# 30 A safety disconnect switch

**Who and why**
- Factory fitters isolate one motor or machine before working on it.
- They need a wall-mounted, hand-operated, unfused three-pole switch in its own enclosure, beside the machine.

**What it must do**
- Switch 30 A at 600 V AC, all poles together, at a speed that doesn't depend on the hand.
- Let the handle force stuck contacts open.
- Rest only at ON or OFF; take a padlock at OFF and another on the cover (shackles 8 to 9.5 mm).
- Keep the cover shut at ON, except to a tester with a tool. Refuse to close while the cover is open.
- At OFF with the cover open, keep a 12 mm test finger off supply-side live parts.
- Show a green light while the output is live, and give the machine's controls a separate contact.

**Limits**
- 430 high, 210 wide, 200 mm deep, with the handle anywhere in its travel.
- 4.5 kg: one person holds it up while starting the screws.
- At most 50 N at mid-grip; the grip survives 150 N anywhere along it.
- 10,000 operations, dry indoor air.

**Must fit**
- Wires 14 to 2 AWG, terminals tightened to 5 N m.
- Conduit at both ends, trade sizes 1/2 to 1-1/4 (holes 22.2, 28.2, 34.9, 44.0 mm).
- Standard pilot lights, 30.5 mm hole; 6 mm wall screws.

**Standard (UL 98)**
- Pole to pole: 25.4 mm through air, 50.8 mm over surfaces. To earth: 12.7 mm.
- 89 mm bending space for 2 AWG at the supply end.
- Our own rule: at least 20 mm total open gap per pole.

**Business**
- 50,000 a year; factory cost at most 40 US dollars.
- We are an electrical-equipment maker with machining, moulding, welding, presswork, finishing and assembly. Regular suppliers cover castings, laminates, fabricated sheet, extrusions, springs, fasteners and electrical components.

# The design

**Three poles inside 210 mm**

I start with the contacts, because they set the box. A blade hinged at one end breaks the circuit once, and its hinge must carry 30 A. With the reach I have in mind it would need to turn about 77° to open 20 mm. A blade that turns about its middle breaks at both ends and needs no live hinge. Mine is copper, 72 x 10 x 2 mm, and turns 50°. Each end then stands 12.1 mm from its jaw, 24.2 mm per pole. Where notches key the blade into its rotor, 7.6 x 2 = 15.2 mm² is left, so 30 A is 2 A/mm².

The widest live part of a pole is 16.2 mm. With open air between poles, the pitch would be 16.2 + 25.4 = 41.6 mm. Insulating barriers let me use 30 mm. Open spacing would add 23 mm to a switch that is already 189.5 mm wide with its handle, and break the 210 mm limit.

The length follows from the wires. From top wall to bottom wall there is 89.3 mm of bending space, 138 mm from lug mouth to lug mouth, and 143.3 mm for load wires, earth lugs, lamp fuses and control terminals. The cover comes to 388 mm.

Cost and mass decide the enclosure. A cast aluminium box would be lighter, but every casting needs trimming and its holes finished. Steel strip comes off the press pierced and folded, which suits 50,000 a year and the 40 dollar aim. The box and cover take about 0.23 m² of sheet, or 2.2 kg at 1.2 mm. At 1.5 mm they would gain 0.55 kg and take the 4.0 kg switch past 4.5 kg. So it is 1.2 mm DC01, powder-coated after welding.

**A snap that the hand can't slow**

If the handle drove the rotor directly, a slow hand would draw a slow arc. I put a tension spring between a link on the handle's shaft and a rocker on the rotor's axis, 34 mm away. A compression spring with this 23 mm stroke would be slender enough to need a guide against buckling.

The handle turns 84°. A little past 51° on closing, the spring's line crosses the rocker's axis and the rocker flies over. The spring also carries the link on to its stop, so the handle rests only at the ends. On opening, the blades leave at about 27° from OFF. If they stick, the link's window meets a pin on the rocker at 23° and the hand forces them out.

The spring pulls 35 N at rest and 180 N at the snap. The hand feels most at about 35° of throw: 147 N on a 21.6 mm lever is 3.2 N m, or 33 N at mid-grip, 95 mm out. A longer grip would be lighter to move, but the shaft lies 51 mm from the wall and the 200 mm depth caps the grip's tip at 149 mm. I stop at 128 mm.

Jaw pressure has to suit the spring. Steel clips press each blade face with about 9 N. Twelve faces x 9 N x 0.17 friction x 32 mm is 0.6 N m of greased drag, against an estimated 1.2 N m from the spring. Putting the force in a steel clip also leaves the jaw as plain 0.8 mm copper instead of a costly spring alloy.

Lever, link and bracket are S355 and the rocker is S700MC, all stamped and zinc-plated. At 150 N on the grip's tip, the lever's 11 x 4 mm neck sees 150 x 67.4 / 80.7 = 125 MPa.

**Locks that agree with each other**

A handle on the cover would have to uncouple whenever the cover opens. On the right wall it stays joined to the contacts, and the link can work both interlocks. At OFF the link holds a sprung hook clear of the cover. At ON the hook lies 4 mm over a catch, and a tester can push it back with a screwdriver through a slot in the wall. With the cover open, a second sprung lever blocks the link; the closing cover presses it away. A hasp at the bottom holds the cover and takes its own padlock. Hasp, hook and interlock lever share one design of rivet and one of spring, which saves tools.

The cover's skirt is only 19 mm behind the handle lever, so a shackle can't go straight through a round hole. Lever and lock plate get slots of 10 x 18 mm, square to the cover, in which it can tilt.

A shield covers the supply side. Its wire windows are 10.8 mm wide and its key holes 6 mm, both smaller than the test finger. Round turrets over the set screws rise above the box's rim, so the cover has a panel raised 12 mm. That also keeps 15.9 mm between the highest live screw and earthed steel.

The lamp is fed from two load terminals through 0.5 A fuses, so it goes out when the output is dead.

**Making and assembling it**

Sheet parts come from dies, and rivets and shafts are cold-headed. Base and shield are injection-moulded in flame-retardant PBT-GF30, with draft and cored bosses. The rotor is phenolic pressed round its blades, because it sits beside the arcs and must not soften. Lugs are sawn from an aluminium extrusion and drilled with an 8.5 mm wire hole; the same lug serves for earth. I buy the lamp, fuses, blocks, auxiliary switch and the standard screws and nuts.

Box and cover are welded and coated first. The latches are riveted in, then link, rocker, handle and guard go on the right wall. The switch unit is built on the bench: jaws, lugs, greased rotor, shield. It slides in so that its paddle enters the rocker's fork, and the main spring is hooked on. The cover, with its lamp, is then pinned on, and a bought plug closes the open conduit hole in the bottom wall.

**Check against the brief**

- Size: met, 388 x 189.5 x 179 mm within 430 x 210 x 200 mm; the depth is taken as the grip points straight out.
- Mass: met, 4.0 kg of the 4.5 kg allowed.
- Hand force: met by calculation, 33 N before friction, where 50 N is allowed.
- 150 N on the grip: in the direction of turning, the lever has ample margin; pushed sideways, its neck reaches 345 MPa, close to yield at 355 MPa even before the notches' corners are counted. The neck must be made wider or the lever thicker before release. Sideways load, grip, guard and the path that forces stuck blades are to be tested.
- Open gap: met, 24.2 mm for our 20 mm.
- Bending space: met only as drawn, 89.3 mm to the top wall for the 89 mm required. The base can shift 0.6 mm on its screws, and needs that play to line the rotor up with the rocker, so the box must be made 1 mm longer at the top end. The largest knockout ring there is struck outward: sunk 1.3 mm, it would leave 88.0 mm opposite the middle lug, 1 mm too little. In the bottom wall, where there is room, it is sunk to clear the plug's head.
- Pole and earth spacings: laid out to the standard, with about 56 mm along the rotor between blades; to be measured on first parts.
- Finger protection: openings are small enough; to be tested with the finger.
- Conduits: all four sizes are provided, but the knockout rings aren't sheared over their lowest 5.5 mm; a clean break-out is to be tested.
- Padlocks, wires, lamp hole and wall screws: met, with 10 mm openings for 9.5 mm shackles, 8.5 mm bores for 2 AWG (7.4 mm) whose set screws reach the floor for 14 AWG, a 30.5 mm lamp hole, and 7 mm holes for 6 mm screws. Terminals at 5 N m: to be tested.
- Handle positions, cover interlocks, light and control contact: provided; to be tested in function.
- Switching 30 A at 600 V: to be tested.
- 10,000 operations: to be tested. The rocker stops on one leg with about 1 J, and I estimate that in S355 that leg's surface would be near first yield. This is the part to watch: if it cracks, the contacts can stay closed with the handle at OFF. The rocker is therefore S700MC, which is harder on the dies but which the same blow loads to only 355 / 700 = 51% of yield. Fatigue at the ends of its stop slot isn't in that figure and has to be calculated; if the leg falls short, it must be thicker or share the blow with the other leg.
- Dry indoor air: paint on the box, zinc or blackening on the mechanism, silver on the contacts and tin on the lugs are the usual protection for it.
- Cost: not costed; materials, bought parts, labour and tooling have to be added up against the 40 dollars before release. Strip steel, plain copper jaws and shared rivets, springs and lugs serve it.

One weak spot remains: a brisk snap relies on contact grease. With dry contacts the drag reaches about 1.6 N m, and on opening the hand must start the blades moving before they snap. The spring still takes over before they part: with the blades pushed 12° it gives 181 N x 14.5 mm = 2.6 N m, and they leave the jaws at about 15°. So the 9 N clips can stay. Dry blades part more slowly, though, so switching 30 A is to be tested without grease too, and so is heating at 30 A.

design.py (build123d, millimetres) builds the pieces and their assembly, and ends with product, the parts list, where each made piece names the folder of its shop programs. Its other words: bodies: what moves as one, the first standing still; joins: how the copies of a body hold; joints: a tree, each at 0 in the pose drawn; after: joints that move first; holds_by: the pair that keeps a setting, or hand, or load; flexible: thin and springy; stops: copies that meet at the end of a range; followers: pushed along until they touch; springs: their two ends; cables: drawn only; order: each copy with the way it comes from, and how far; show: about six seconds of the product at work; stands: false if it is held, hung or bolted down; mounted: what a wall, door or bench holds; pushed: stays until it is moved on; bends: pressed aside as the other moves; yearly: how many are made in a year; spec: the ratings, loads, sizes and flows of such a product. Part 1 of 2:

FILE: design.py
"""Safety disconnect switch, 30 A, 600 V, three poles."""
from math import atan2, copysign, cos, degrees, dist, hypot, radians, sin, sqrt, tan

from build123d import *


# Box
SHEET, BEND_R = 1.2, 1.5
BOX_W, BOX_L, FOOT_H, TOP = 145, 378, 3, 96.5
WALL, FLOOR, RIM = BOX_W / 2, FOOT_H + SHEET, TOP - SHEET
END_SET, END_FLANGE, END_LAP_W = 2.5, 15, 123  # an end wall's recess, its flanges, its lap under the back
HEM_R, HEM_L = SHEET / 2, 4 * SHEET  # the rim that the lamp's leads cross
FOOT_D, MOUNT_D = 14, 7  # for 6 mm wall screws
FEET = [(x, y) for x in (-50, 50) for y in (34, BOX_L - 30)]
KEYHOLE_Y, REAR_KNOCKOUTS = BOX_L - 36, [(0, 40), (46, 66)]
WELD_NUT_H, WELD_NUT_HOLE, SPRING_WASHER_T = 4, 7, 1.2  # DIN 929 and DIN 6796, M5
CONDUIT = {"1/2": 22.2, "3/4": 28.2, "1": 34.9, "1-1/4": 44}  # NEMA holes for conduit trade sizes
KNOCKOUT_PITCH, KNOCKOUT_Z, KNOCKOUT_STEP, DIE_CLEARANCE, TIE_W = 45.5, 11, SHEET + 0.1, 0.1, 1.6  # all rings touch at KNOCKOUT_Z
TOP_KNOCKOUT_Z, REAR_KNOCKOUT_H = 41, 0.8  # the supply comes in nearly level with the line lugs
EARTH_KNOCKOUT, EARTH_KNOCKOUT_D = (-25, -2.5), 6.5  # from where the middle rings touch
PLUG_Z = KNOCKOUT_Z + CONDUIT["3/4"] / 2
ANCHOR_X, ANCHOR_Y, ANCHOR_Z = 64.5, 14, 91  # spring tab on each end wall

# Cover
OVERHANG, SKIRT, CORNER_GAP = 5, 14.5, 0.2
COVER_W, COVER_L = BOX_W + 2 * OVERHANG, BOX_L + 2 * OVERHANG
PANEL_W, PANEL_L, PANEL_H, PANEL_Y, PANEL_LEAN = 126, 320, 12, 201, 38
FINGER_TAB_X, FINGER_TAB_W, FINGER_TAB_H = 41, 26, 5.5
LAMP_Y, LAMP_HOLE, LAMP_Z = 100, 30.5, TOP + PANEL_H  # NEMA 30 mm pilot device
LAMP_KEY_W, LAMP_KEY_R = 4.8, 17.5  # its locating notch
WASHER_T, NUT_H = 1.5, 6.5
BARREL_D, BARREL_PITCH, BARREL_H, LENS_THREAD = 30, 1.5, 12, 4.5
LENS_BAND, LENS_CONE_D, LENS_TOP_D, LENS_H, LENS_WALL, LENS_FLUTES, LENS_PRISMS = (35, 7), 32, 25.5, 21.5, 1.8, 64, (7, 40)
LEAF_T, LEAF_L, LEAF_GAP = 1.5, 30, 0.5
KNUCKLE_D = OVERHANG + LEAF_T
HINGE_X, HINGE_Z, HINGE_PITCH = -WALL - KNUCKLE_D / 2, 78, 130
HINGE_PIN_D, HINGE_PIN_L, HINGE_HEAD = 3.3, 2 * (LEAF_L + LEAF_GAP), (5.2, 1.2)

# Hasp, cover hook and interlock lever: each turns on a shoulder rivet, with a peg in a curved slot of the wall
LATCH_T, LATCH_PLAY, PEG_D, PEG_H, PEG_PLAY = 2.5, 0.2, 5, 1.4, 0.4
RIVET_D, RIVET_TAIL, RIVET_HEAD, RIVET_SET = 8, 5, (12, 2.4), (7, 1)
HASP_X, HASP_Z, HASP_SWING = 35, 82, 18  # the pivot lies under the nose, so a pull on the cover holds it shut
HASP_Y = END_SET + SHEET + LATCH_PLAY
HASP_EYE, HASP_PEG, HASP_TAIL = (8.5, 20), (10, 6), 17
HASP_SLOT, HASP_SLOT_PLAY, NOSE_PLAY = (35.7, 60), 1.6, 0.7
SHACKLE_D = 9.5  # 3/8 in padlock
LATCH_SPRING = (7, 0.7, 0.8)  # outside diameter, wire, and how far a bar sits off its hook's middle
EYE_D, TAB_W = 3, 8  # the tabs that these springs are hooked in
BAR_AT = (EYE_D + TAB_W) / 4

# Handle
PIVOT_Y, PIVOT_Z, HANDLE_RISE, THROW = 250, 51, 30, 84
LEVER_X, LEVER_T, LEVER_HUB, TONGUE_W, NOTCH_W = 96.6, 4, 12, 15, 11
LOCK_R, LOCK_ANGLE = 43, 20  # middle of the padlock slot, from the lever's centre line
LOCK_SLOT = 8  # between its centres; it stands square to the cover, so that a shackle tilts in it and clears the skirt
GUARD_T, GUARD_X, GUARD_R, GUARD_LEGS, GUARD_FOOT = 2.5, 101, 56, (-68, 59), 20
GUARD_LOW, GUARD_HIGH, GUARD_LIP, POST_D, POST_H, POST_AT = -26, 12, 17, 10, 3, 20
GUARD_SCREWS = [(y, z) for y in (GUARD_LEGS[0] - 11.5, GUARD_LEGS[1] + 11.5) for z in (-17, 3)]
GRIP_X, GRIP_START, GRIP_END, GRIP_WALL, GRIP_SCREW_AT, GRIP_SEAT = 101.5, 62, 128, 2.4, 105, 12
TONGUE_END = GRIP_SCREW_AT - 3.8  # the tongue ends at the screw's boss
# Sections of the grip: distance from the pivot, width toward the box and away from it, then height and crown of each half
GRIP_PLAN = [(59, 12, 7), (69, 11.5, 8), (79, 11.5, 9), (89, 11, 9), (99, 10.5, 9), (109, 10, 9), (119, 9.5, 9), (129, 9, 9)]
BLACK_BACK = [(10, 1.5), (12, 1.5), (14, 1.5), (16, 1.5), (17.5, 1.5), (19.5, 1.5), (21.5, 1.5), (23, 1.5)]
RED_BACK = [(8.5, 2), (14.5, 3), (20, 3), (18.5, 2.5), (16.5, 1.5), (17, 1), (18, 1), (18.5, 1)]
BLACK_LEAN, RED_LEAN = 5, 1.5

# Snap mechanism on the right wall
PIVOT_D, SQUARE, SQUARE_R, SPIGOT_D, STAKE = 15, 10, 1.2, 9, 0.8
LINK_X, LINK_T, LINK_BEND_R, TANG_R, TANG_W = 67.8, 3, 6, 53, 12
LINK_HUB, LINK_RIM, RIM_FROM, RIM_TO = 14, 34, -134, 54  # the interlock lever bars the start of the rim
BRACKET_X, BRACKET_T, BRACKET_W = 64.8, 2, 34
STRIP_BEND_R = 3  # of bracket and rocker
ROCKER_T, ROCKER_L, ROCKER_W, ROCKER_SPAN, FORK_R, SWING = 2, 84, 16, 24.5, 18, 50
ROCKER_X = BRACKET_X - LATCH_PLAY - ROCKER_T / 2 - ROCKER_SPAN / 2  # middle of rocker and toggle spring
ROCKER_RIVET_HEAD, ROCKER_RIVET_SET, NECK_W = (12, 1.8), (8, 0.5), 8
AXES_APART = 34
ROTOR_Y = PIVOT_Y - AXES_APART
DRIVE_AT, DRIVE_D, DRIVE_L, DRIVE_TAIL, DRIVE_SET = 11.5, 8, 6, 6, (8, 0.8)
TOGGLE_SPRING = (17, 2.5, 1.85)  # 35 N at rest and 180 N at the snap, with 1020 MPa in its hooks

# Cover interlocks
PAWL_Y, PAWL_Z, PAWL_SWING, PAWL_SPARE, PAWL_PEG = PIVOT_Y + 62, 84, 16, 2, (-19, 1)
PAWL_X = WALL - SHEET - LATCH_PLAY - LATCH_T
HOOK_Y, HOOK_Z, HOOK_SWING, HOOK_SPARE, HOOK_PEG = PIVOT_Y - 62.5, PIVOT_Z - 2, 10, 2, (-1.5, 13)
HOOK_BITE, HOOK_PLAY, HOOK_TAB, HOOK_SPRING_X = 4, 2, (-11, 28), 60
RELEASE_AT, RELEASE_D = (2, 25), 4  # a screwdriver put through the wall frees the cover at ON
CATCH_T, CATCH_W, CATCH_Z, CATCH_EAR = 1.5, 18, 84.3, 14
CATCH_Y = HOOK_Y + HOOK_BITE - CATCH_W / 2

# Switch unit. Places along y count from the rotor's axis. UL 98 at 600 V: 25.4 through air and 50.8 over surfaces
# from pole to pole, 12.7 to earth, and 89 from the lugs' mouths to the end walls for 2 AWG
BASE_X, POLE_PITCH, BASE_T, BARRIER_T, DRAFT = -10, 30, 3, 3.2, 0.6
POLES = [-POLE_PITCH, 0, POLE_PITCH]
SIDE = 1.5 * POLE_PITCH
BASE_Z = FLOOR + WELD_NUT_H
AXIS_H, ROOF, ROOF_T = PIVOT_Z - BASE_Z, 38.5, 2
BARRIER_END, DECK_START, DECK_END, SHIELD_START, SEAM_Y = 93, 41, 74, -44, 24
DECK_ENDS = {-1: DECK_END, 1: BARRIER_END - 2}  # the line deck runs on to the shield's end wall, so no finger gets under that
BASE_ENDS, BASE_SCREWS = (-95, 111), [(x, y) for x in (-POLE_PITCH, POLE_PITCH) for y in (-85, 103)]
SHIELD_SCREWS, EAR_T = [(-SIDE - 5.5, 16), (-SIDE - 5.5, -36), (SIDE + 5.5, -36)], 3
KEY_AF, KEY_DEPTH, TURRET_D, TURRET_H, KEY_HOLE_D = 4, 5, 14, 7, 6  # over each line set screw: its key gets in, but no finger
ROTOR_D, ROTOR_RIB_R, PADDLE_W, PADDLE_T = 14, 12, 18, 10
BLADE_L, BLADE_W, BLADE_T = 72, 10, 2
JAW_T, JAW_DROP, JAW_START, JAW_L, JAW_HALF, JAW_PINCH = 0.8, 16, 27, 11, 6.1, 0.1
CLIP_T, CLIP_W, CLIP_PINCH = 0.6, 10, 0.35  # with JAW_PINCH, about 9 N on each face of a blade: 0.6 N m of drag with contact grease
LUG_W, LUG_H, LUG_BARREL, LUG_TANG, LUG_TANG_T, LUG_Y = 14, 20, 12.5, 13, 3.5, 50
WIRE_D, WIRE_Z, SET_SCREW_D, SET_SCREW_L = 8.5, 8.25, 8, 13  # takes 14 to 2 AWG: the screw's ball point reaches the floor of the hole
SET_SCREW_AT, LUG_TAPPED = (LUG_TANG + LUG_BARREL) / 2, LUG_H - WIRE_Z + (WIRE_D - SET_SCREW_D) / 2
SLEEVE_D, SLEEVE_L = 8.5, BASE_T + 0.1  # the lug nut's sleeve bears on the jaw, so no plastic is in the joint
LUG_NUT = [(11, -SLEEVE_L - 4, -SLEEVE_L), (SLEEVE_D, -SLEEVE_L, 0)]
ARC_T, ARC_W, ARC_Y, ARC_Z = 1.5, 11, 34, 30.5
AUX_X, AUX_T, AUX_HOLES, AUX_PILOT = -SIDE - 2.3, 10.3, [(-18.1, -21.7), (4.1, -11.4)], 6.3  # V3 snap switch
AUX_TAB_Y, PLUNGER_Y, PLUNGER_TOP, CAM_H = (-15, -3), -16.1, -5.8, 7.9  # it trips after 1.2 and bottoms after 2.6; the cam presses it 2.1

# Earthing, the lamp's fuses and the auxiliary contact's terminals
EARTH_X, EARTH_Y, EARTH_PITCH, STOP_PEG = 42.5, 110, 19, (4, 0.7)
EARTHS = [(EARTH_X + side * EARTH_PITCH / 2, EARTH_Y) for side in (-1, 1)]  # one lug for the supply, one for the load
FUSE_X, FUSE_Y, FUSE_PITCH, FUSE_Z, FUSE_TERMINAL = -39.5, 81, 24.5, 22, 31  # nylon cap nuts keep the studs 12.7 from the clips
FUSES = [(FUSE_X + side * FUSE_PITCH / 2, FUSE_Y) for side in (-1, 1)]
STOP_PEGS = [*[(EARTH_X + k * EARTH_PITCH, EARTH_Y - 15) for k in (-1, 0, 1)],  # earth lugs and fuse blocks can't turn on their studs
             *[(FUSE_X, FUSE_Y + side * FUSE_TERMINAL) for side in (-1, 1)]]
TERMINALS_AT, TERMINAL_PITCH, TERMINAL_H, BLOCK_T = (3, 88), 14.3, 12, 3.5
TERMINAL_HOLES = [-1.5 * TERMINAL_PITCH, 1.5 * TERMINAL_PITCH]
BLOCK_STUDS = FUSES + [(TERMINALS_AT[0], TERMINALS_AT[1] + y) for y in TERMINAL_HOLES]
PANEL_UNDER, STUD_FLANGE = LAMP_Z - SHEET, 0.8
BOX_STUD, COVER_STUD = (-26, 24, FLOOR), (-40, 68, PANEL_UNDER)
BOX_CLIP, COVER_CLIP = (SHEET - WALL, 40, 72), (-36, 160, PANEL_UNDER)  # far apart along the hinge, so that the leads twist as it opens
HARNESS_D, LOOP_AT, LOOP_T = 7, 11, 1

LOW = (Align.CENTER, Align.CENTER, Align.MIN)
HIGH = (Align.CENTER, Align.CENTER, Align.MAX)


def polar(r, angle):
    return r * cos(radians(angle)), r * sin(radians(angle))


def turned(point, angle):
    return tuple(Vector(point).rotate(Axis.Z, angle))[:2]


# The bars that the springs are hooked on
TOGGLE_BARS = [(ROCKER_X, at + y, PIVOT_Z + z)
               for at, (y, z) in ((PIVOT_Y, polar(TANG_R, 180 + THROW / 2)), (ROTOR_Y, polar(ROCKER_L, -SWING / 2)))]
HASP_BARS = [(HASP_X + BAR_AT, END_SET + ANCHOR_Y, HASP_Z - HASP_TAIL), (ANCHOR_X - BAR_AT, END_SET + ANCHOR_Y, ANCHOR_Z)]
PAWL_ANCHOR = Vector(ANCHOR_X, BOX_L - END_SET - ANCHOR_Y - BAR_AT, ANCHOR_Z)
PAWL_BARS = [tuple(PAWL_ANCHOR - Vector(0, *polar(dist(*HASP_BARS), 40)).rotate(Axis.Z, -8)), tuple(PAWL_ANCHOR)]
HOOK_BAR = Vector(HOOK_SPRING_X, HOOK_Y, HOOK_Z) + Vector(0, *turned((HOOK_TAB[0] - BAR_AT, HOOK_TAB[1]), -HOOK_SWING))
HOOK_BARS = [tuple(HOOK_BAR), (HOOK_SPRING_X, HOOK_BAR.Y - sqrt(dist(*HASP_BARS) ** 2 - (ANCHOR_Z - HOOK_BAR.Z) ** 2), ANCHOR_Z)]


def folded(points, t, r):
    """Section of a strip, t thick, folded along a centre line with inside radius r."""
    with BuildSketch() as section:
        with BuildLine():
            FilletPolyline(*points, radius=r + t / 2)
        trace(line_width=t)
    return section.sketch


def mirrored(half):
    """A centre line that runs from the tip of one leg to the tip of the other."""
    return [(-x, y) for x, y in reversed(half)] + list(half)


def sector(inner, outer, start, end):
    """Part of a ring, between two radii and two angles."""
    with BuildSketch() as ring:
        with BuildLine():
            CenterArc((0, 0), (inner + outer) / 2, start, end - start)
        trace(line_width=outer - inner)
    return ring.sketch


def stop_slot(peg, swing, d=PEG_D):
    """The curved slot that lets a peg swing so far and no further."""
    r, start = hypot(*peg), degrees(atan2(peg[1], peg[0]))
    play = copysign(degrees(PEG_PLAY / r), swing)
    with BuildSketch() as slot:
        SlotArc(CenterArc((0, 0), r, start + play, swing - 2 * play, mode=Mode.PRIVATE), d + 2 * PEG_PLAY)
    return slot.sketch


def stud(*steps):
    """A round piece along z from (diameter, from, to) steps."""
    with BuildPart() as part:
        for d, start, end in steps:
            with Locations((0, 0, start)):
                Cylinder(d / 2, end - start, align=LOW)
    return part.part


# Enclosure
def make_body():
    mid, back, hem_z, anchor_y = WALL - SHEET / 2, FOOT_H + SHEET / 2, RIM - HEM_R - SHEET, HOOK_BARS[1][1] - BAR_AT
    with BuildPart() as body:
        with BuildSketch(Plane.XZ):
            add(folded([(-mid, hem_z), (-mid, back), (mid, back), (mid, RIM)], SHEET, BEND_R))
            with Locations((-WALL - HEM_R, hem_z)):
                add(sector(HEM_R, HEM_R + SHEET, 0, 180))
                with Locations((-HEM_R, 0)):
                    Rectangle(SHEET, HEM_L, align=Align.MAX)
        extrude(amount=-BOX_L)
        with BuildSketch():  # notches for the end walls' laps, and the keyhole
            with Locations((0, 0), (0, BOX_L)):
                RectangleRounded(END_LAP_W + 1, 12, 1)
            with Locations((0, KEYHOLE_Y)):
                Circle(6.5)
                SlotCenterPoint((0, 6), (0, 12), MOUNT_D)
        extrude(amount=FLOOR, mode=Mode.SUBTRACT)
        with Locations(*FEET):
            Cone(FOOT_D / 2, FOOT_D / 2 + FOOT_H, FOOT_H, align=LOW)
            with Locations((0, 0, SHEET)):
                Cone(FOOT_D / 2, FOOT_D / 2 + FOOT_H, FOOT_H, align=LOW, mode=Mode.SUBTRACT)
            Hole(MOUNT_D / 2, FLOOR)
        with Locations(*[(x, y, FOOT_H) for x, y in REAR_KNOCKOUTS]):
            Cylinder(CONDUIT["3/4"] / 2, REAR_KNOCKOUT_H, align=LOW, mode=Mode.SUBTRACT)
            with Locations((0, 0, SHEET)):
                Cylinder(CONDUIT["3/4"] / 2, REAR_KNOCKOUT_H, align=LOW)
        with Locations(*[(x, y, FOOT_H) for x, y in STOP_PEGS]):
            Cylinder(STOP_PEG[0] / 2, STOP_PEG[1], align=LOW, mode=Mode.SUBTRACT)
            with Locations((0, 0, SHEET)):
                Cylinder(STOP_PEG[0] / 2, STOP_PEG[1], align=LOW)
        with Locations(*[(BASE_X + x, ROTOR_Y + y) for x, y in BASE_SCREWS]):
            Hole(WELD_NUT_HOLE / 2, FLOOR)
        with Locations(*BLOCK_STUDS, *EARTHS):  # for M5 clinch studs
            Hole(2.5, FLOOR)
        with BuildSketch(Plane.YZ.offset(WALL)):  # right wall: mechanism holes, and notches for the catch and a spring tab
            with Locations((PIVOT_Y, PIVOT_Z)):
                Circle(PIVOT_D / 2 + 0.3)
                with Locations(*GUARD_SCREWS):
                    Circle(2.75)
            with Locations((PAWL_Y, PAWL_Z)):
                Circle(RIVET_TAIL / 2 + 0.05)
                add(stop_slot(turned(PAWL_PEG, -PAWL_SPARE), PAWL_SPARE + PAWL_SWING))
            with Locations((HOOK_Y, HOOK_Z)):
                Circle(RIVET_TAIL / 2 + 0.05)
                add(stop_slot(HOOK_PEG, -HOOK_SWING - HOOK_SPARE))
                add(stop_slot(RELEASE_AT, -HOOK_SWING - HOOK_SPARE, RELEASE_D))
            with Locations((CATCH_Y, RIM)):
                RectangleRounded(CATCH_W + 3, 2 * (RIM - TOP + SKIRT), 1)
            with Locations((anchor_y, RIM)):
                RectangleRounded(TAB_W + 6, 2 * (RIM - ANCHOR_Z + 3), 1)
        extrude(amount=-SHEET, mode=Mode.SUBTRACT)
        with BuildSketch(Plane.XZ.offset(-anchor_y)):
            add(folded([(mid, ANCHOR_Z - 6), (mid, ANCHOR_Z), (HOOK_SPRING_X - TAB_W / 2, ANCHOR_Z)], SHEET, BEND_R))
        extrude(amount=TAB_W / 2, both=True)
        with Locations((HOOK_SPRING_X, anchor_y, ANCHOR_Z)):
            Hole(EYE_D / 2, 2)
    return body.part


def end_wall_blank(anchor_x):
    """An end wall before its knockouts are struck; y = 0 is its outer face."""
    half, mid, corner = WALL - SHEET, SHEET / 2, BEND_R + SHEET
    lap_z, flange_z = FOOT_H - mid, FLOOR + BEND_R + 0.3
    with BuildPart() as wall:
        with BuildSketch(Plane.XY.offset(flange_z)):
            add(folded(mirrored([(half - mid, mid), (half - mid, END_FLANGE)]), SHEET, BEND_R))
        extrude(amount=RIM - flange_z)
        with BuildSketch(Plane.XZ):
            with Locations((0, FOOT_H + BEND_R)):
                Rectangle(2 * (half - corner), flange_z, align=(Align.CENTER, Align.MIN))
        extrude(amount=-SHEET)
        with BuildSketch(Plane.YZ):
            add(folded([(mid, flange_z), (mid, lap_z), (END_FLANGE + 2, lap_z)], SHEET, BEND_R))
        extrude(amount=END_LAP_W / 2, both=True)
        with Locations((copysign(half - 5, anchor_x), 0, ANCHOR_Z - 3)):  # the corner is notched round the spring tab
            Box(15, 3 * END_FLANGE, 10, align=LOW, mode=Mode.SUBTRACT)
        with BuildSketch(Plane.YZ.offset(anchor_x)):
            add(folded([(mid, ANCHOR_Z - 6), (mid, ANCHOR_Z), (ANCHOR_Y + TAB_W / 2, ANCHOR_Z)], SHEET, BEND_R))
        extrude(amount=TAB_W / 2, both=True)
        with Locations((anchor_x, ANCHOR_Y, ANCHOR_Z)):
            Hole(EYE_D / 2, 2)
    return wall.part


def conduit_ring(size):
    with BuildSketch() as ring:
        Circle(CONDUIT[size] / 2, align=(Align.CENTER, Align.MIN))
    return ring.sketch


def knockout(size, inner=None):
    """The outline and the ties of a disc, or of the ring between two sizes, whose tips are cut short."""
    with BuildSketch() as slug:
        add(conduit_ring(size))
        if inner:
            add(conduit_ring(inner), mode=Mode.SUBTRACT)
            Rectangle(CONDUIT[size], 11, mode=Mode.SUBTRACT)
    places = [(0, 0)]  # a disc hangs by its foot; a ring by both its edges, on each side
    if inner:
        places = [(x, y + CONDUIT[edge] / 2) for edge in (size, inner) for x, y in mirrored([polar(CONDUIT[edge] / 2, 10)])]
    with BuildSketch() as ties:
        with Locations(*places):
            Rectangle(TIE_W, TIE_W)
    return slug.sketch, ties.sketch


def knockouts(z, middle_shut):
    """Outline, ties and step of each part of an end wall that is struck; every other ring stands proud or sunk."""
    with BuildSketch() as earth:
        Circle(EARTH_KNOCKOUT_D / 2)
    with BuildSketch() as earth_tie:
        with Locations((0, EARTH_KNOCKOUT_D / 2)):
            Rectangle(TIE_W, TIE_W)
    struck = [((x, 0), knockout(*sizes), KNOCKOUT_STEP) for x in (-KNOCKOUT_PITCH, KNOCKOUT_PITCH) for sizes in (["1/2"], ["1", "3/4"])]
    large = KNOCKOUT_STEP if middle_shut else -KNOCKOUT_STEP  # sunk, it clears the bottom wall's plug; at the top it would take bending space
    struck += [((0, 0), knockout("1-1/4", "1"), large), (EARTH_KNOCKOUT, (earth.sketch, earth_tie.sketch), KNOCKOUT_STEP)]
    struck += [((0, 0), knockout("3/4"), KNOCKOUT_STEP)] * middle_shut
    return [(*[Plane.XZ * Pos(x, z + up) * shape for shape in shapes], step) for (x, up), shapes, step in struck]


def end_wall(anchor_x, struck):
    """An end wall whose knockouts are sheared right through, but for their ties."""
    with BuildPart() as wall:
        add(end_wall_blank(anchor_x))
        for slug, ties, step in struck:  # a tie is drawn as a half step
            extrude(slug, amount=SHEET, dir=(0, 1, 0), mode=Mode.SUBTRACT)
            extrude(Pos(0, -step, 0) * offset(slug, DIE_CLEARANCE, mode=Mode.PRIVATE), amount=SHEET, dir=(0, 1, 0))
            extrude(ties, amount=2 * SHEET, both=True, mode=Mode.SUBTRACT)
            extrude(Pos(0, -step / 2, 0) * ties, amount=SHEET, dir=(0, 1, 0))
    return wall.part

def make_bottom_wall():
    with BuildPart() as wall:
        add(end_wall(ANCHOR_X, knockouts(KNOCKOUT_Z, middle_shut=False)))
        with BuildSketch(Plane.XZ):
            with Locations((0, PLUG_Z)):  # the opened knockout
                Circle(CONDUIT["3/4"] / 2)
            with Locations((HASP_X, HASP_Z)):
                Circle(RIVET_TAIL / 2 + 0.05)
                add(stop_slot(HASP_PEG, -HASP_SWING))
        extrude(amount=-SHEET, mode=Mode.SUBTRACT)
    return wall.part


def make_top_wall():
    return end_wall(-ANCHOR_X, knockouts(TOP_KNOCKOUT_Z, middle_shut=True))

def cover_form(inset):
    """The solid under the cover's outer face (inset 0) or inner face (inset SHEET); z = 0 is the cover's flat."""
    shift = inset * tan(radians(45 - PANEL_LEAN / 2))
    with BuildPart() as form:
        with Locations((0, BOX_L / 2, -inset)):
            Box(COVER_W - 2 * inset, COVER_L - 2 * inset, 30, align=HIGH)
        fillet(form.edges().group_by(Axis.Z)[-1], BEND_R + SHEET - inset)
        with BuildSketch(Plane.XY.offset(-inset)):
            with Locations((0, PANEL_Y)):
                RectangleRounded(PANEL_W - 2 * shift, PANEL_L - 2 * shift, 16 - shift)
        extrude(amount=PANEL_H, taper=PANEL_LEAN)
        flat = form.faces().filter_by(Plane.XY).sort_by(Axis.Z)[-2]
        fillet(flat.inner_wires()[0].edges(), 3 + inset)
        fillet(form.edges().group_by(Axis.Z)[-1], 5 - inset)
    return form.part


def lamp_hole():
    with BuildSketch() as hole:
        with Locations((0, LAMP_Y)):
            Circle(LAMP_HOLE / 2)
            Rectangle(LAMP_KEY_W, LAMP_KEY_R, align=(Align.CENTER, Align.MIN))
    return hole.sketch


def make_cover():
    with BuildPart() as cover:
        add(cover_form(0))
        add(cover_form(SHEET), mode=Mode.SUBTRACT)
        with BuildPart(mode=Mode.INTERSECT):  # trimmed skirt with its finger tab
            with Locations((0, BOX_L / 2, -SKIRT)):
                Box(COVER_W + 2, COVER_L + 2, 40, align=LOW)
            with BuildSketch(Plane.XZ):
                with Locations((FINGER_TAB_X, -SKIRT)):
                    Trapezoid(FINGER_TAB_W + 13, FINGER_TAB_H, 40, rotation=180, align=(Align.CENTER, Align.MIN))
            extrude(amount=OVERHANG + 1)
        with BuildSketch():
            for x, y in ((-1, -1), (-1, 1), (1, -1), (1, 1)):  # the skirts are folded, and meet edge to edge; their bends meet in a mitre
                with Locations((x * COVER_W / 2, (BOX_L + y * COVER_L) / 2)):
                    Rectangle(2 * SHEET + CORNER_GAP, 2 * SHEET + CORNER_GAP)
                    Rectangle(3 * (BEND_R + SHEET), CORNER_GAP, rotation=45 * x * y)
            add(lamp_hole())
            with Locations((sum(HASP_SLOT) / 2, HASP_Y + LATCH_T / 2)):
                RectangleRounded(HASP_SLOT[1] - HASP_SLOT[0], LATCH_T + 2 * HASP_SLOT_PLAY, 0.6)
        extrude(amount=SKIRT + 1, both=True, mode=Mode.SUBTRACT)
    return cover.part


def make_hinge_leaf():
    outer = KNUCKLE_D / 2
    with BuildPart() as leaf:
        with BuildSketch(Plane.XZ):
            add(sector(outer - LEAF_T, outer, 0, 285))
            with Locations((outer, 0)):
                Rectangle(LEAF_T, 15.5, align=Align.MAX)
        extrude(amount=LEAF_L / 2, both=True)
    return leaf.part


def make_hinge_pin():
    d, h = HINGE_HEAD
    return stud((d, 0, h), (HINGE_PIN_D, -HINGE_PIN_L, 0), (d, -HINGE_PIN_L - 1, -HINGE_PIN_L))


def rivet_steps(head, plate_t, tail_d, sheet_t, set_head):
    """Head, shoulder, tail and set head of a rivet on which a plate turns; z = 0 is the face of the sheet that it is set in."""
    (head_d, head_h), (set_d, set_h), length = head, set_head, plate_t + 2 * LATCH_PLAY
    return [(head_d, length, length + head_h), (RIVET_D, 0, length), (tail_d, -sheet_t, 0), (set_d, -sheet_t - set_h, -sheet_t)]


SHOULDER_RIVET = rivet_steps(RIVET_HEAD, LATCH_T, RIVET_TAIL, SHEET, RIVET_SET)
ROCKER_RIVET = rivet_steps(ROCKER_RIVET_HEAD, ROCKER_T, DRIVE_TAIL, BRACKET_T, ROCKER_RIVET_SET)


def latch_plate(outline, peg):
    """A latch from z = 0 down, with its pivot hole and a half-sheared stop peg."""
    with BuildPart() as plate:
        extrude(outline, amount=-LATCH_T, dir=(0, 0, 1))
        Hole(RIVET_D / 2 + 0.1)
        with Locations(peg):
            Cylinder(PEG_D / 2, PEG_H, align=LOW)
            with Locations((0, 0, -LATCH_T)):
                Cylinder(PEG_D / 2, PEG_H, align=LOW, mode=Mode.SUBTRACT)
    return plate.part


def spring_tab(x, root, y, reach):
    """A latch's tab, which runs from root to y and is bent down there, with an eye for the spring."""
    with BuildPart() as tab:
        with BuildSketch(Plane.YZ.offset(x)):
            add(folded([(root, -LATCH_T / 2), (y, -LATCH_T / 2), (y, -reach - 4.5)], LATCH_T, 2))
        extrude(amount=TAB_W / 2, both=True)
        with Locations(Location((x, y, -reach), (90, 0, 0))):
            Hole(EYE_D / 2, 2)
    return tab.part


def make_hasp():
    nose, (eye_x, eye_y) = TOP - HASP_Z + NOSE_PLAY, HASP_EYE
    with BuildSketch() as outline:
        Polygon((-8, -4), (-TAB_W / 2, -10), (-TAB_W / 2, -12), (TAB_W / 2, -12), (TAB_W / 2, -10), (19, 2), (21, nose), (eye_x + 1, eye_y + 13),
                (-1.5, eye_y + 0.5), (-1.5, nose), (1, nose), (1, 9), (-8, 5), align=None)
        fillet(outline.vertices().group_by(Axis.Y)[-1], 8)
        with Locations(HASP_EYE):
            Circle(SHACKLE_D / 2 + 0.25, mode=Mode.SUBTRACT)
    with BuildPart() as hasp:
        add(latch_plate(outline.sketch, HASP_PEG))
        add(spring_tab(0, -11, -HASP_TAIL, END_SET + ANCHOR_Y - HASP_Y))
    return hasp.part


def make_interlock_lever():
    x, y, z = PAWL_BARS[0]
    tail_x, tail_y, half = y - BAR_AT - PAWL_Y, z - PAWL_Z, TAB_W / 2
    with BuildSketch() as outline:
        Polygon((-53, 4.5), (-20, -8), (tail_x - half, -8), (tail_x - half, tail_y + 4), (tail_x + half, tail_y + 4),
                (tail_x + half, -3), (36, 4), (36, RIM - PAWL_Z), (30, RIM - PAWL_Z), (26, 9.5), (-53, 9.5), align=None)
        fillet(outline.vertices().group_by(Axis.Y)[-1] + outline.vertices().group_by(Axis.X)[0], 1.5)
    with BuildPart() as lever:
        add(latch_plate(outline.sketch, PAWL_PEG))
        add(spring_tab(tail_x, tail_y + 5, tail_y, PAWL_X + LATCH_T - x))
    return lever.part


def make_cover_hook():
    """The closing catch runs down the nose and pushes it aside;
    at OFF the bend of the link's tang presses on the toe and keeps it aside."""
    outer, toe_r, (tab_x, tab_y), half = LINK_BEND_R + LINK_T, 3, HOOK_TAB, TAB_W / 2
    cam_r = TANG_R + LINK_T / 2 - outer + sqrt(outer ** 2 - (PAWL_X - LINK_X + LINK_BEND_R) ** 2)
    toe = Vector(turned(Vector(PIVOT_Y - HOOK_Y, PIVOT_Z - HOOK_Z) + polar(cam_r + toe_r, 180 + THROW / 2), HOOK_SWING))
    nose, top = CATCH_Z + HOOK_PLAY - HOOK_Z, RIM - 1 - HOOK_Z
    with BuildSketch() as outline:
        Polygon((-7.5, 0), (3, -25), toe - polar(toe_r, 68), toe + polar(toe_r, 61), (10.5, -19), (6.5, 8), (6.5, 19), (8, 28), (11.5, 38),
                (11.5, top), (HOOK_BITE + 2, top), (0, nose + 0.8), (0, nose), (HOOK_BITE + 1, nose), (HOOK_BITE + 1, 33), (2, 31), (-3.5, 30),
                (-3.5, tab_y - 7), (tab_x + half, tab_y - 7), (tab_x + half, tab_y - 4), (tab_x - half, tab_y - 4), (tab_x - half, 15),
                (-10, 9), align=None)
        Circle(7.5)
        with Locations(toe):
            Circle(toe_r)
        with Locations(RELEASE_AT):
            Circle(RELEASE_D / 2, mode=Mode.SUBTRACT)
    with BuildPart() as hook:
        add(latch_plate(outline.sketch, HOOK_PEG))
        add(spring_tab(tab_x, tab_y - 5, tab_y, PAWL_X + LATCH_T - HOOK_SPRING_X))
    return hook.part


def make_cover_catch():
    mid = CATCH_T / 2
    skirt, leg, top, foot = COVER_W / 2 - SHEET - mid, LINK_X - 0.7 - mid, RIM - mid, CATCH_Z - mid
    with BuildPart() as catch:
        with BuildSketch(Plane.XZ):
            add(folded([(skirt, TOP - SKIRT), (skirt, top), (leg, top), (leg, foot), (WALL, foot)], CATCH_T, 1.2))
        extrude(amount=CATCH_W / 2, both=True)
        with BuildSketch(Plane.YZ.offset(skirt)):  # an ear on each side, where both electrodes reach, is spot-welded to the skirt
            with Locations((0, TOP - SKIRT)):
                RectangleRounded(CATCH_W + 2 * CATCH_EAR, SKIRT - SHEET - BEND_R, mid, align=(Align.CENTER, Align.MIN))
            with Locations((0, RIM)):  # reliefs beside the bend
                RectangleRounded(CATCH_W + 2 * CATCH_T, 7, mid, mode=Mode.SUBTRACT)
        extrude(amount=mid, both=True)
    return catch.part


# Handle. Flat pieces lie in XY, with x along the piece and z toward the product's right
def make_guard():
    (near, far), mid, high = GUARD_LEGS, GUARD_T / 2, GUARD_X - WALL
    with BuildPart() as guard:
        with BuildSketch(Plane.XZ.offset(-GUARD_LOW)):
            hat = [(near - GUARD_FOOT, mid), (near, mid), (near, high + mid), (far, high + mid), (far, mid), (far + GUARD_FOOT, mid)]
            add(folded(hat, GUARD_T, GUARD_T))
        extrude(amount=GUARD_LOW - GUARD_HIGH)
        with BuildSketch(Plane.XY.offset(high)):  # lock plate
            Circle(GUARD_R)
            split(bisect_by=Plane.XZ.offset(3 - GUARD_HIGH), keep=Keep.BOTTOM)
            with Locations(polar(LOCK_R, 180 - HANDLE_RISE - LOCK_ANGLE)):
                SlotCenterToCenter(LOCK_SLOT, SHACKLE_D + 0.5, rotation=90, mode=Mode.SUBTRACT)
        extrude(amount=GUARD_T)
        with BuildSketch(Plane.XZ.offset(-GUARD_HIGH)):  # the far leg is taller
            add(folded([(far - 10, high + mid), (far, high + mid), (far, 12)], GUARD_T, GUARD_T))
        extrude(amount=GUARD_HIGH - GUARD_LIP)
        with BuildSketch(Plane.YZ.offset(near - mid)):  # lip under the grip
            Polygon((GUARD_HIGH, 12), (GUARD_HIGH, high - 4), (GUARD_LIP, high - 4), (GUARD_LIP, high + 7), (GUARD_LIP + 3.5, high + 8),
                    (GUARD_LIP + 3.5, 12), align=None)
        extrude(amount=GUARD_T, dir=(1, 0, 0))
        with Locations(*[(*post, high) for post in stop_posts()]):
            Cylinder(POST_D / 2, POST_H, align=HIGH)
            Hole((POST_D - GUARD_T) / 2)
        Hole(SPIGOT_D / 2 + 0.1)
        with Locations(*GUARD_SCREWS):
            Hole(2.75)
    return guard.part


def stop_posts():
    """The two drawn collars of the guard that the lever meets at OFF and at ON."""
    side = LEVER_HUB + POST_D / 2
    return [turned((POST_AT, side), 180 - HANDLE_RISE), turned((POST_AT, -side), 180 - HANDLE_RISE - THROW)]


def make_lever():
    with BuildPart() as lever:
        with BuildSketch():
            Circle(LEVER_HUB)
            Polygon((0, -LEVER_HUB), (30, -LEVER_HUB), (58, -TONGUE_W / 2), (TONGUE_END, -TONGUE_W / 2),
                    (TONGUE_END, TONGUE_W / 2), (58, TONGUE_W / 2), (30, LEVER_HUB), (0, LEVER_HUB), align=None)
            with Locations(Location(polar(LOCK_R, -LOCK_ANGLE), HANDLE_RISE - 90)):
                SlotCenterToCenter(LOCK_SLOT, 20)
                SlotCenterToCenter(LOCK_SLOT, SHACKLE_D + 0.5, mode=Mode.SUBTRACT)
            with Locations(*[(GRIP_START + GRIP_WALL + 0.3 - LEVER_T / 2, side * (NOTCH_W / 2 + 2)) for side in (-1, 1)]):
                Rectangle(LEVER_T + 0.2, 4, mode=Mode.SUBTRACT)  # the grip's end wall sits here
            RectangleRounded(SQUARE + 0.1, SQUARE + 0.1, SQUARE_R, rotation=HANDLE_RISE + THROW / 2, mode=Mode.SUBTRACT)
        extrude(amount=LEVER_T)
    return lever.part


def grip_form(rows, side, lean, inset):
    """The solid of a grip half, or the room in it (inset GRIP_WALL); its sides lean in from the seam at z = 0."""
    start, end, low = GRIP_START + inset, GRIP_END - inset, -1 if inset else 0
    with BuildPart() as form:
        for (at, inner, outer), (height, crown) in zip(GRIP_PLAN, rows):
            left, right = (inner, outer) if side > 0 else (outer, inner)
            left, right, top = inset - left, right - inset, height - inset
            shift, flare = (top - crown) * tan(radians(lean)), low * tan(radians(lean))
            with BuildSketch(Plane.YZ.offset(at)) as row:
                with BuildLine():
                    Polyline((left + shift, top - crown), (left + flare, low), (right - flare, low), (right - shift, top - crown))
                    ThreePointArc((right - shift, top - crown), ((left + right) / 2, top), (left + shift, top - crown))
                make_face()
                fillet(row.vertices().group_by(Axis.Y)[-1], 1 if inset else 2)
        loft()
        with BuildSketch(Plane.XZ):
            Polygon((start, 0), (start, -2), (end, -2), (end, 0), (end - 6.5, 25), (start + 0.5, 25), align=None)
        extrude(amount=20, both=True, mode=Mode.INTERSECT)
        if not inset:
            tip = form.faces().sort_by(Axis.X)[-1]
            fillet(tip.edges().sort_by(Axis.Z)[1:], 1.5)
    return form.part


def grip_half(rows, side, lean):
    """A shell with a screw boss and a cross rib; end wall and rib are slotted for the lever."""
    lever_y = side * (LEVER_X + LEVER_T / 2 - GRIP_X)
    with BuildPart() as grip:
        add(grip_form(rows, side, lean, 0))
        add(grip_form(rows, side, lean, GRIP_WALL), mode=Mode.SUBTRACT)
        with BuildPart():  # boss and rib
            with BuildSketch():
                with Locations((GRIP_SCREW_AT, 0)):
                    Circle(3.5)
                with Locations((TONGUE_END - 4, 0)):
                    Rectangle(1.4, 30)
            extrude(amount=25, taper=-DRAFT)
            if side < 0:  # round the screw's head
                with Locations((GRIP_SCREW_AT, 0, GRIP_SEAT - 2)):
                    Cone(5.1, 5.3, 10, align=LOW)
            add(grip_form(rows, side, lean, GRIP_WALL / 2), mode=Mode.INTERSECT)
        for at, depth in ((GRIP_START + GRIP_WALL / 2, NOTCH_W / 2), (TONGUE_END - 4, TONGUE_W / 2)):
            with BuildSketch():
                with Locations((at, lever_y)):
                    Rectangle(GRIP_WALL + 1, LEVER_T + 0.3)
            extrude(amount=depth, taper=DRAFT, mode=Mode.SUBTRACT)
    return grip.part


def make_black_grip():
    with BuildPart() as grip:
        add(grip_half(BLACK_BACK, 1, BLACK_LEAN))
        with Locations((GRIP_SCREW_AT, 0)):
            Cone(1.5, 1.3, 16.3, align=LOW, mode=Mode.SUBTRACT)
    return grip.part


def make_red_grip():
    with BuildPart() as grip:
        add(grip_half(RED_BACK, -1, RED_LEAN))
        with Locations((GRIP_SCREW_AT, 0)):
            Cone(2.05, 1.9, GRIP_SEAT, align=LOW, mode=Mode.SUBTRACT)
            with Locations((0, 0, GRIP_SEAT)):
                Cone(3.6, 3.8, 10, align=LOW, mode=Mode.SUBTRACT)
    return grip.part


# Snap mechanism
def pivot_steps():
    """Along the pivot from its inner end: spigot, square for the link, body, square for the lever, spigot."""
    ends = [BRACKET_X - ROCKER_T - 2, LINK_X, LINK_X + LINK_T, LEVER_X - 0.1, LEVER_X + LEVER_T + 0.1, GUARD_X + GUARD_T + 1]
    return [x - LINK_X for x in ends]


def make_pivot(unset=0):
    """The square's end is staked over the link; before that it stands out by unset."""
    z = pivot_steps()
    with BuildPart() as pivot:
        add(stud((SPIGOT_D, z[0], z[5]), (PIVOT_D, z[2], z[3])))
        with BuildSketch(Plane.XY.offset(-unset)):
            RectangleRounded(SQUARE, SQUARE, SQUARE_R)
        extrude(amount=z[4] + unset)
        if not unset:
            with BuildSketch():
                RectangleRounded(SQUARE + 2 * STAKE, SQUARE + 2 * STAKE, SQUARE_R + STAKE)
            extrude(amount=-STAKE)
    return pivot.part


def make_drive_link():
    pin_x, pin_y = polar(DRIVE_AT, SWING / 2)
    pin_r, pin_angle = hypot(AXES_APART - pin_x, pin_y), degrees(atan2(pin_y, AXES_APART - pin_x))
    mid, neck, free = LINK_T / 2, ROCKER_X - LINK_X, THROW / 2 - pin_angle + 0.4
    root = TANG_R - LINK_BEND_R - LINK_T
    with BuildSketch() as window:  # its ends meet the drive pin, and between them the rocker is free to snap
        add(sector(AXES_APART - DRIVE_AT - 0.4, pin_r + 0.4, -free, free))
        offset(amount=DRIVE_D / 2)
    with BuildPart() as link:
        with BuildSketch():
            Circle(LINK_HUB)
            add(sector(LINK_HUB / 2, LINK_RIM, RIM_FROM, RIM_TO))
            Polygon(*[(x, y) for y, x in mirrored([(20, 25), (TANG_W / 2, 39), (TANG_W / 2, root + 1)])], align=None)
            add(window.sketch, mode=Mode.SUBTRACT)
            RectangleRounded(SQUARE + 0.1, SQUARE + 0.1, SQUARE_R, mode=Mode.SUBTRACT)
        extrude(amount=LINK_T)
        with BuildSketch(Plane.XZ):
            add(folded([(root, mid), (TANG_R, mid), (TANG_R, neck - 6)], LINK_T, LINK_BEND_R))
        extrude(amount=TANG_W / 2, both=True)
        with Locations(*[(TANG_R, side * TANG_W / 2, neck) for side in (-1, 1)]):  # neck for the spring's hook
            Cylinder((TANG_W - NECK_W) / 2, LINK_T, rotation=(0, 90, 0), mode=Mode.SUBTRACT)
    return link.part


def make_bracket():
    mid, foot = BRACKET_T / 2, WALL - SHEET - BRACKET_T - BRACKET_X
    start, end, half = -AXES_APART - 10, GUARD_LEGS[1] + GUARD_FOOT, BRACKET_W / 2
    with BuildPart() as bracket:
        with BuildSketch(Plane.XZ):
            add(folded([(start, mid), (50, mid), (57, foot + mid), (end, foot + mid)], BRACKET_T, STRIP_BEND_R))
        extrude(amount=30, both=True)
        with BuildSketch() as outline:
            Polygon((start, -half), (-10, -half), (40, GUARD_LOW), (end, GUARD_LOW), (end, 12), (40, 12), (-10, half), (start, half), align=None)
            fillet(outline.vertices(), 4)
        extrude(amount=10, mode=Mode.INTERSECT)
        Hole(SPIGOT_D / 2 + 0.1)
        with BuildSketch():  # room for the drive pin
            SlotArc(CenterArc((-AXES_APART, 0), DRIVE_AT + 0.3, -SWING / 2, SWING, mode=Mode.PRIVATE), DRIVE_D + 1.4)
        extrude(amount=BRACKET_T, mode=Mode.SUBTRACT)
        with Locations((-AXES_APART, 0)):  # for the rocker's rivet
            Hole(DRIVE_TAIL / 2 + 0.05)
        with Locations(*GUARD_SCREWS[2:]):
            Hole(2.75)
    return bracket.part


def make_rocker():
    half, root = ROCKER_SPAN / 2, ROCKER_L - 8
    with BuildPart() as rocker:
        with BuildSketch(Plane.XZ):
            add(folded([(0, half), (ROCKER_L, half), (ROCKER_L, -half), (0, -half)], ROCKER_T, STRIP_BEND_R))
        extrude(amount=ROCKER_W / 2, both=True)
        with BuildSketch(Plane.XY.offset(half - ROCKER_T / 2)) as fan:
            Polygon(*[(x, y) for y, x in mirrored([(9, -10), (27, AXES_APART - 2), (ROCKER_W / 2, 54), (ROCKER_W / 2, root)])], align=None)
            fillet(fan.vertices().filter_by_position(Axis.X, -10, AXES_APART), 7)
        extrude(amount=ROCKER_T)
        with BuildSketch(Plane.XY.offset(-half - ROCKER_T / 2)):
            Circle(FORK_R)
        extrude(amount=ROCKER_T)
        with BuildSketch():  # outer leg: bearing, drive pin, and the slot whose ends stop on the pivot
            Circle(RIVET_D / 2 + 0.1)
            with Locations((DRIVE_AT, 0)):
                Circle(DRIVE_TAIL / 2 + 0.05)
            SlotArc(CenterArc((0, 0), AXES_APART, 0.6 - SWING / 2, SWING - 1.2, mode=Mode.PRIVATE), SPIGOT_D + 0.6)
        extrude(amount=ROCKER_SPAN, mode=Mode.SUBTRACT)
        with BuildSketch(Plane.XY.rotated((0, 0, 90 - SWING / 2))):  # inner leg: a flared fork, which the spring pulls onto the rotor's paddle
            slot = PADDLE_T / 2 + 0.1
            Polygon(*mirrored([(slot, -PADDLE_W / 2 - 0.1), (slot, PADDLE_W / 2 + 2), (slot + 3, FORK_R)]), align=None)
        extrude(amount=-ROCKER_SPAN, mode=Mode.SUBTRACT)
        with Locations(*[(ROCKER_L, side * ROCKER_W / 2) for side in (-1, 1)]):  # neck for the spring's hook
            Box(ROCKER_T, ROCKER_W - NECK_W, 4, mode=Mode.SUBTRACT)
    return rocker.part

def make_drive_pin():
    set_d, set_h = DRIVE_SET
    return stud((DRIVE_D, 0, DRIVE_L), (DRIVE_TAIL, -ROCKER_T, 0), (set_d, -ROCKER_T - set_h, -ROCKER_T))


def fitted_length(spring, span):
    """Over the hooks of a tension spring whose two bars are span apart."""
    outer, _, seat = spring
    return span + outer - 2 * seat


def tension_spring(spring, span):
    (outer, wire, _), length = spring, fitted_length(spring, span)
    r = (outer - wire) / 2
    with BuildPart() as hook:
        with BuildLine(Plane.XZ):
            Line((r, outer + wire), (r, outer / 2))
            CenterArc((0, outer / 2), r, 0, -220)
        with BuildSketch(Plane.XY.offset(outer + wire)):
            with Locations((r, 0)):
                Circle(0.49 * wire)
        sweep()
    with BuildPart() as coil:
        with Locations((0, 0, length / 2)):
            Cylinder(outer / 2, length - 2 * (outer - wire))
            Hole(outer / 2 - wire)
        add(hook.part)
        mirror(hook.part, about=Plane.XY.offset(length / 2))
    return coil.part


def make_toggle_spring():
    return tension_spring(TOGGLE_SPRING, dist(*TOGGLE_BARS))

def make_latch_spring():
    return tension_spring(LATCH_SPRING, dist(*HASP_BARS))


# Switch unit
def decks():
    """Side along y and height of the load deck and the line deck; the line jaws hang upside down."""
    return [(-1, AXIS_H - JAW_DROP), (1, AXIS_H + JAW_DROP - JAW_T)]


def base_hollows():
    """What is cored out of the base from below."""
    with BuildPart() as hollows:
        for side, height in decks():
            with BuildSketch():
                with Locations(*[(x, side * (DECK_START + DECK_ENDS[side]) / 2) for x in POLES]):
                    RectangleRounded(POLE_PITCH - 2.6, DECK_ENDS[side] - DECK_START - 2 * BASE_T, 2)
            extrude(amount=height - BASE_T, taper=DRAFT)
        with Locations(*SHIELD_SCREWS):
            Cone(3.3, 2.6, AXIS_H - 16, align=LOW)
    return hollows.part


def jaw_rest(root):
    """A fin that backs a jaw against the closing blade; its notch keeps the jaw spring on. z = 0 is the rotor's axis."""
    middle, top = -JAW_START - JAW_L / 2, -JAW_DROP - 0.2
    with BuildPart() as fin:
        with BuildSketch(Plane.XY.offset(-root)):
            with Locations((0, middle)):
                Rectangle(2.4, JAW_L + 8)
        extrude(amount=root + top, taper=DRAFT)
        with Locations((0, middle, top)):
            Box(3, CLIP_W + 0.8, 2 * CLIP_T, mode=Mode.SUBTRACT)
    return fin.part


def arc_key(root):
    """A wall along an arc plate's outer edge, which keeps it from turning on its screw. z = 0 is the rotor's axis."""
    with BuildPart() as key:
        with BuildSketch(Plane.XY.offset(ARC_T - ARC_Z)):
            with Locations((0, ARC_Y + ARC_W / 2 + 0.15)):
                Rectangle(12, 1.7, align=(Align.CENTER, Align.MIN))
        extrude(amount=ARC_Z - ARC_T - root, taper=-DRAFT)
    return key.part


def make_base():
    tall, slope, rest, key = AXIS_H + ROOF, tan(radians(DRAFT)), jaw_rest(AXIS_H), arc_key(AXIS_H)
    with BuildPart() as base:
        with BuildSketch():
            with Locations((0, sum(BASE_ENDS) / 2)):
                RectangleRounded(2 * SIDE, BASE_ENDS[1] - BASE_ENDS[0], 5)
        extrude(amount=BASE_T, taper=1)
        with BuildSketch():
            with GridLocations(POLE_PITCH, 0, 4, 1):
                Rectangle(BARRIER_T, 2 * BARRIER_END)
        extrude(amount=tall, taper=DRAFT)
        with BuildSketch(Plane.YZ):  # the barriers fall away over the load lugs, and are slotted for the rotor
            Polygon((SHIELD_START - 6, tall), (-BARRIER_END, tall), (-BARRIER_END, AXIS_H), align=None)
            with Locations((0, AXIS_H)):
                Circle(ROTOR_D / 2 + 0.5)
                Polygon(*mirrored([(ROTOR_D / 2 + 0.5, 0), (ROTOR_D / 2 + 1.2, ROOF)]), align=None)
        extrude(amount=POLE_PITCH, both=True, mode=Mode.SUBTRACT)
        with BuildSketch(Plane.YZ.offset(SIDE), Plane.YZ.offset(-SIDE)):  # the outer walls carry the bearings
            Polygon((-BARRIER_END, BASE_T), (-DECK_END - 2, BASE_T), (-DECK_END, AXIS_H), (SEAM_Y + 0.5, AXIS_H), (SEAM_Y + 1.2, tall),
                    (-BARRIER_END, tall), align=None)
            with Locations((0, AXIS_H)):
                Circle(ROTOR_D / 2 + 0.15)
        extrude(amount=BARRIER_T, both=True, mode=Mode.SUBTRACT)
        for side, height in decks():
            with BuildSketch():
                with Locations((0, side * (DECK_START + DECK_ENDS[side]) / 2)):
                    Rectangle(2 * SIDE, DECK_ENDS[side] - DECK_START)
            extrude(amount=height, taper=DRAFT)
            with BuildSketch(Plane.XY.offset(height)):  # ribs keep jaw and lug from turning
                with Locations(*[(x, side * (LUG_Y + LUG_BARREL / 2)) for x in POLES]):
                    with GridLocations(LUG_W + 2.5, 0, 2, 1):
                        Rectangle(2, LUG_TANG + LUG_BARREL)
            extrude(amount=4, taper=2)
        with Locations(*SHIELD_SCREWS):
            Cone(5.4, 5.4 - AXIS_H * slope, AXIS_H, align=LOW)
            with Locations((0, 0, AXIS_H)):
                Cone(1.35, 1.5, 13, align=HIGH, mode=Mode.SUBTRACT)
        with Locations(*[(x, ARC_Y) for x in POLES]):
            Cone(3.5, 3.2, AXIS_H - ARC_Z, align=LOW)
            with Locations((0, 0, AXIS_H - ARC_Z)):
                Cone(1.1, 1.25, 9, align=HIGH, mode=Mode.SUBTRACT)
        with Locations(*[(x, 0, AXIS_H) for x in POLES]):
            add([rest, key])
        for y, z in AUX_HOLES:  # ribs cover the tips of the auxiliary switch's screws
            with BuildSketch():
                with Locations((3 - SIDE, y)):
                    Rectangle(5.4, 5.4)
            extrude(amount=AXIS_H + z + 2.6, taper=DRAFT)
        with Locations(*[Location((AUX_X, y, AXIS_H + z), (0, 90, 0)) for y, z in AUX_HOLES]):
            Cone(3.2, 3.4, 3, align=LOW)
            Hole(1.2, AUX_PILOT)
        add(base_hollows(), mode=Mode.SUBTRACT)
        with Locations(*[(x, side * LUG_Y, height) for x in POLES for side, height in decks()]):
            Hole(SLEEVE_D / 2 - 0.04, BASE_T)
        with Locations(*BASE_SCREWS):  # wide, so that the rotor can be set in line with the rocker
            Hole(3.1, BASE_T)
    return base.part


def shield_form():
    """The solid under the shield's outer faces; z = 0 is the rotor's axis."""
    with BuildPart() as form:
        with BuildSketch():
            with Locations((0, SHIELD_START)):
                Rectangle(2 * SIDE + 2.6, BARRIER_END + 3 - SHIELD_START, align=(Align.CENTER, Align.MIN))
        extrude(amount=ROOF + ROOF_T, taper=DRAFT)
        with Locations(*[(x, LUG_Y + SET_SCREW_AT, ROOF + ROOF_T) for x in POLES]):
            Cone(TURRET_D / 2, TURRET_D / 2 - 0.2, TURRET_H, align=LOW)
    return form.part


def make_shield():
    rest, key = Rot(X=180) * jaw_rest(ROOF), Rot(X=180) * arc_key(ROOF)
    with BuildPart() as shield:
        add(shield_form())
        with BuildSketch():
            Rectangle(2 * SIDE - 2.6, 2 * BARRIER_END - 4)
        extrude(amount=ROOF, taper=DRAFT, mode=Mode.SUBTRACT)
        with BuildSketch(Plane.YZ):
            Polygon((SEAM_Y - 0.2, 0), (BARRIER_END + 4, 0), (BARRIER_END + 4, JAW_DROP), (BARRIER_END + 0.4, JAW_DROP),
                    (BARRIER_END, ROOF), (SEAM_Y + 0.5, ROOF), align=None)
            Circle(ROTOR_D / 2 + 0.15)
        extrude(amount=2 * SIDE, both=True, mode=Mode.SUBTRACT)
        with BuildSketch():  # each side wall steps in and laps the base's, between the line jaw and earthed steel
            Polygon((SIDE - 3.3, SEAM_Y - 3), (SIDE, SEAM_Y - 3), (SIDE, SEAM_Y - 0.2), (SIDE - 1.7, SEAM_Y - 0.2),
                    (SIDE - 1.7, DECK_START - 0.3), (SIDE - 3.3, DECK_START - 0.3), align=None)
            mirror(about=Plane.YZ)
        extrude(amount=ROOF, dir=(0, 0, 1), taper=-DRAFT)
        with BuildSketch(Plane.XY.offset(JAW_DROP)):  # the end wall lets the line wires through, but no finger
            with Locations(*[(x, BARRIER_END) for x in POLES]):
                Rectangle(10.8, 10)
        extrude(amount=WIRE_Z + 5.5, taper=1, mode=Mode.SUBTRACT)
        with BuildSketch(Plane.XY.offset(ROOF)):  # ribs lap the barriers beside the line lugs
            with Locations(*[(x, BARRIER_END + 1) for x in POLES]):
                with GridLocations(POLE_PITCH - 4.8, 0, 2, 1):
                    Rectangle(1.7, BARRIER_END - DECK_START + 3, align=(Align.CENTER, Align.MAX))
        extrude(amount=8, dir=(0, 0, -1), taper=1)
        with Locations(*[(x, 0) for x in POLES]):
            add([rest, key])
        with BuildSketch(Plane.XY.offset(ROOF)):  # tongues shut the slots in the barriers
            with GridLocations(POLE_PITCH, 0, 2, 1):
                Rectangle(2.2, ROTOR_D + 1.2)
        extrude(amount=ROOF - ROTOR_D / 2 - 0.6, dir=(0, 0, -1), taper=DRAFT)
        with BuildSketch():
            with Locations(*SHIELD_SCREWS):
                RectangleRounded(11.4, 10, 2)
                Circle(1.9, mode=Mode.SUBTRACT)
        extrude(amount=EAR_T)
        with Locations(*[(x, -ARC_Y, ARC_Z) for x in POLES]):
            Cone(3, 3.2, ROOF - ARC_Z, align=LOW)
            Cone(1.25, 1.1, 8.7, align=LOW, mode=Mode.SUBTRACT)
        with Locations(*[(x, LUG_Y + SET_SCREW_AT, ROOF) for x in POLES]):  # the turrets: room for the set screws to rise
            Cone(SET_SCREW_D / 2 + 0.8, SET_SCREW_D / 2 + 0.6, TURRET_H, align=LOW, mode=Mode.SUBTRACT)
            Hole(KEY_HOLE_D / 2, TURRET_H + ROOF_T)
    return shield.part
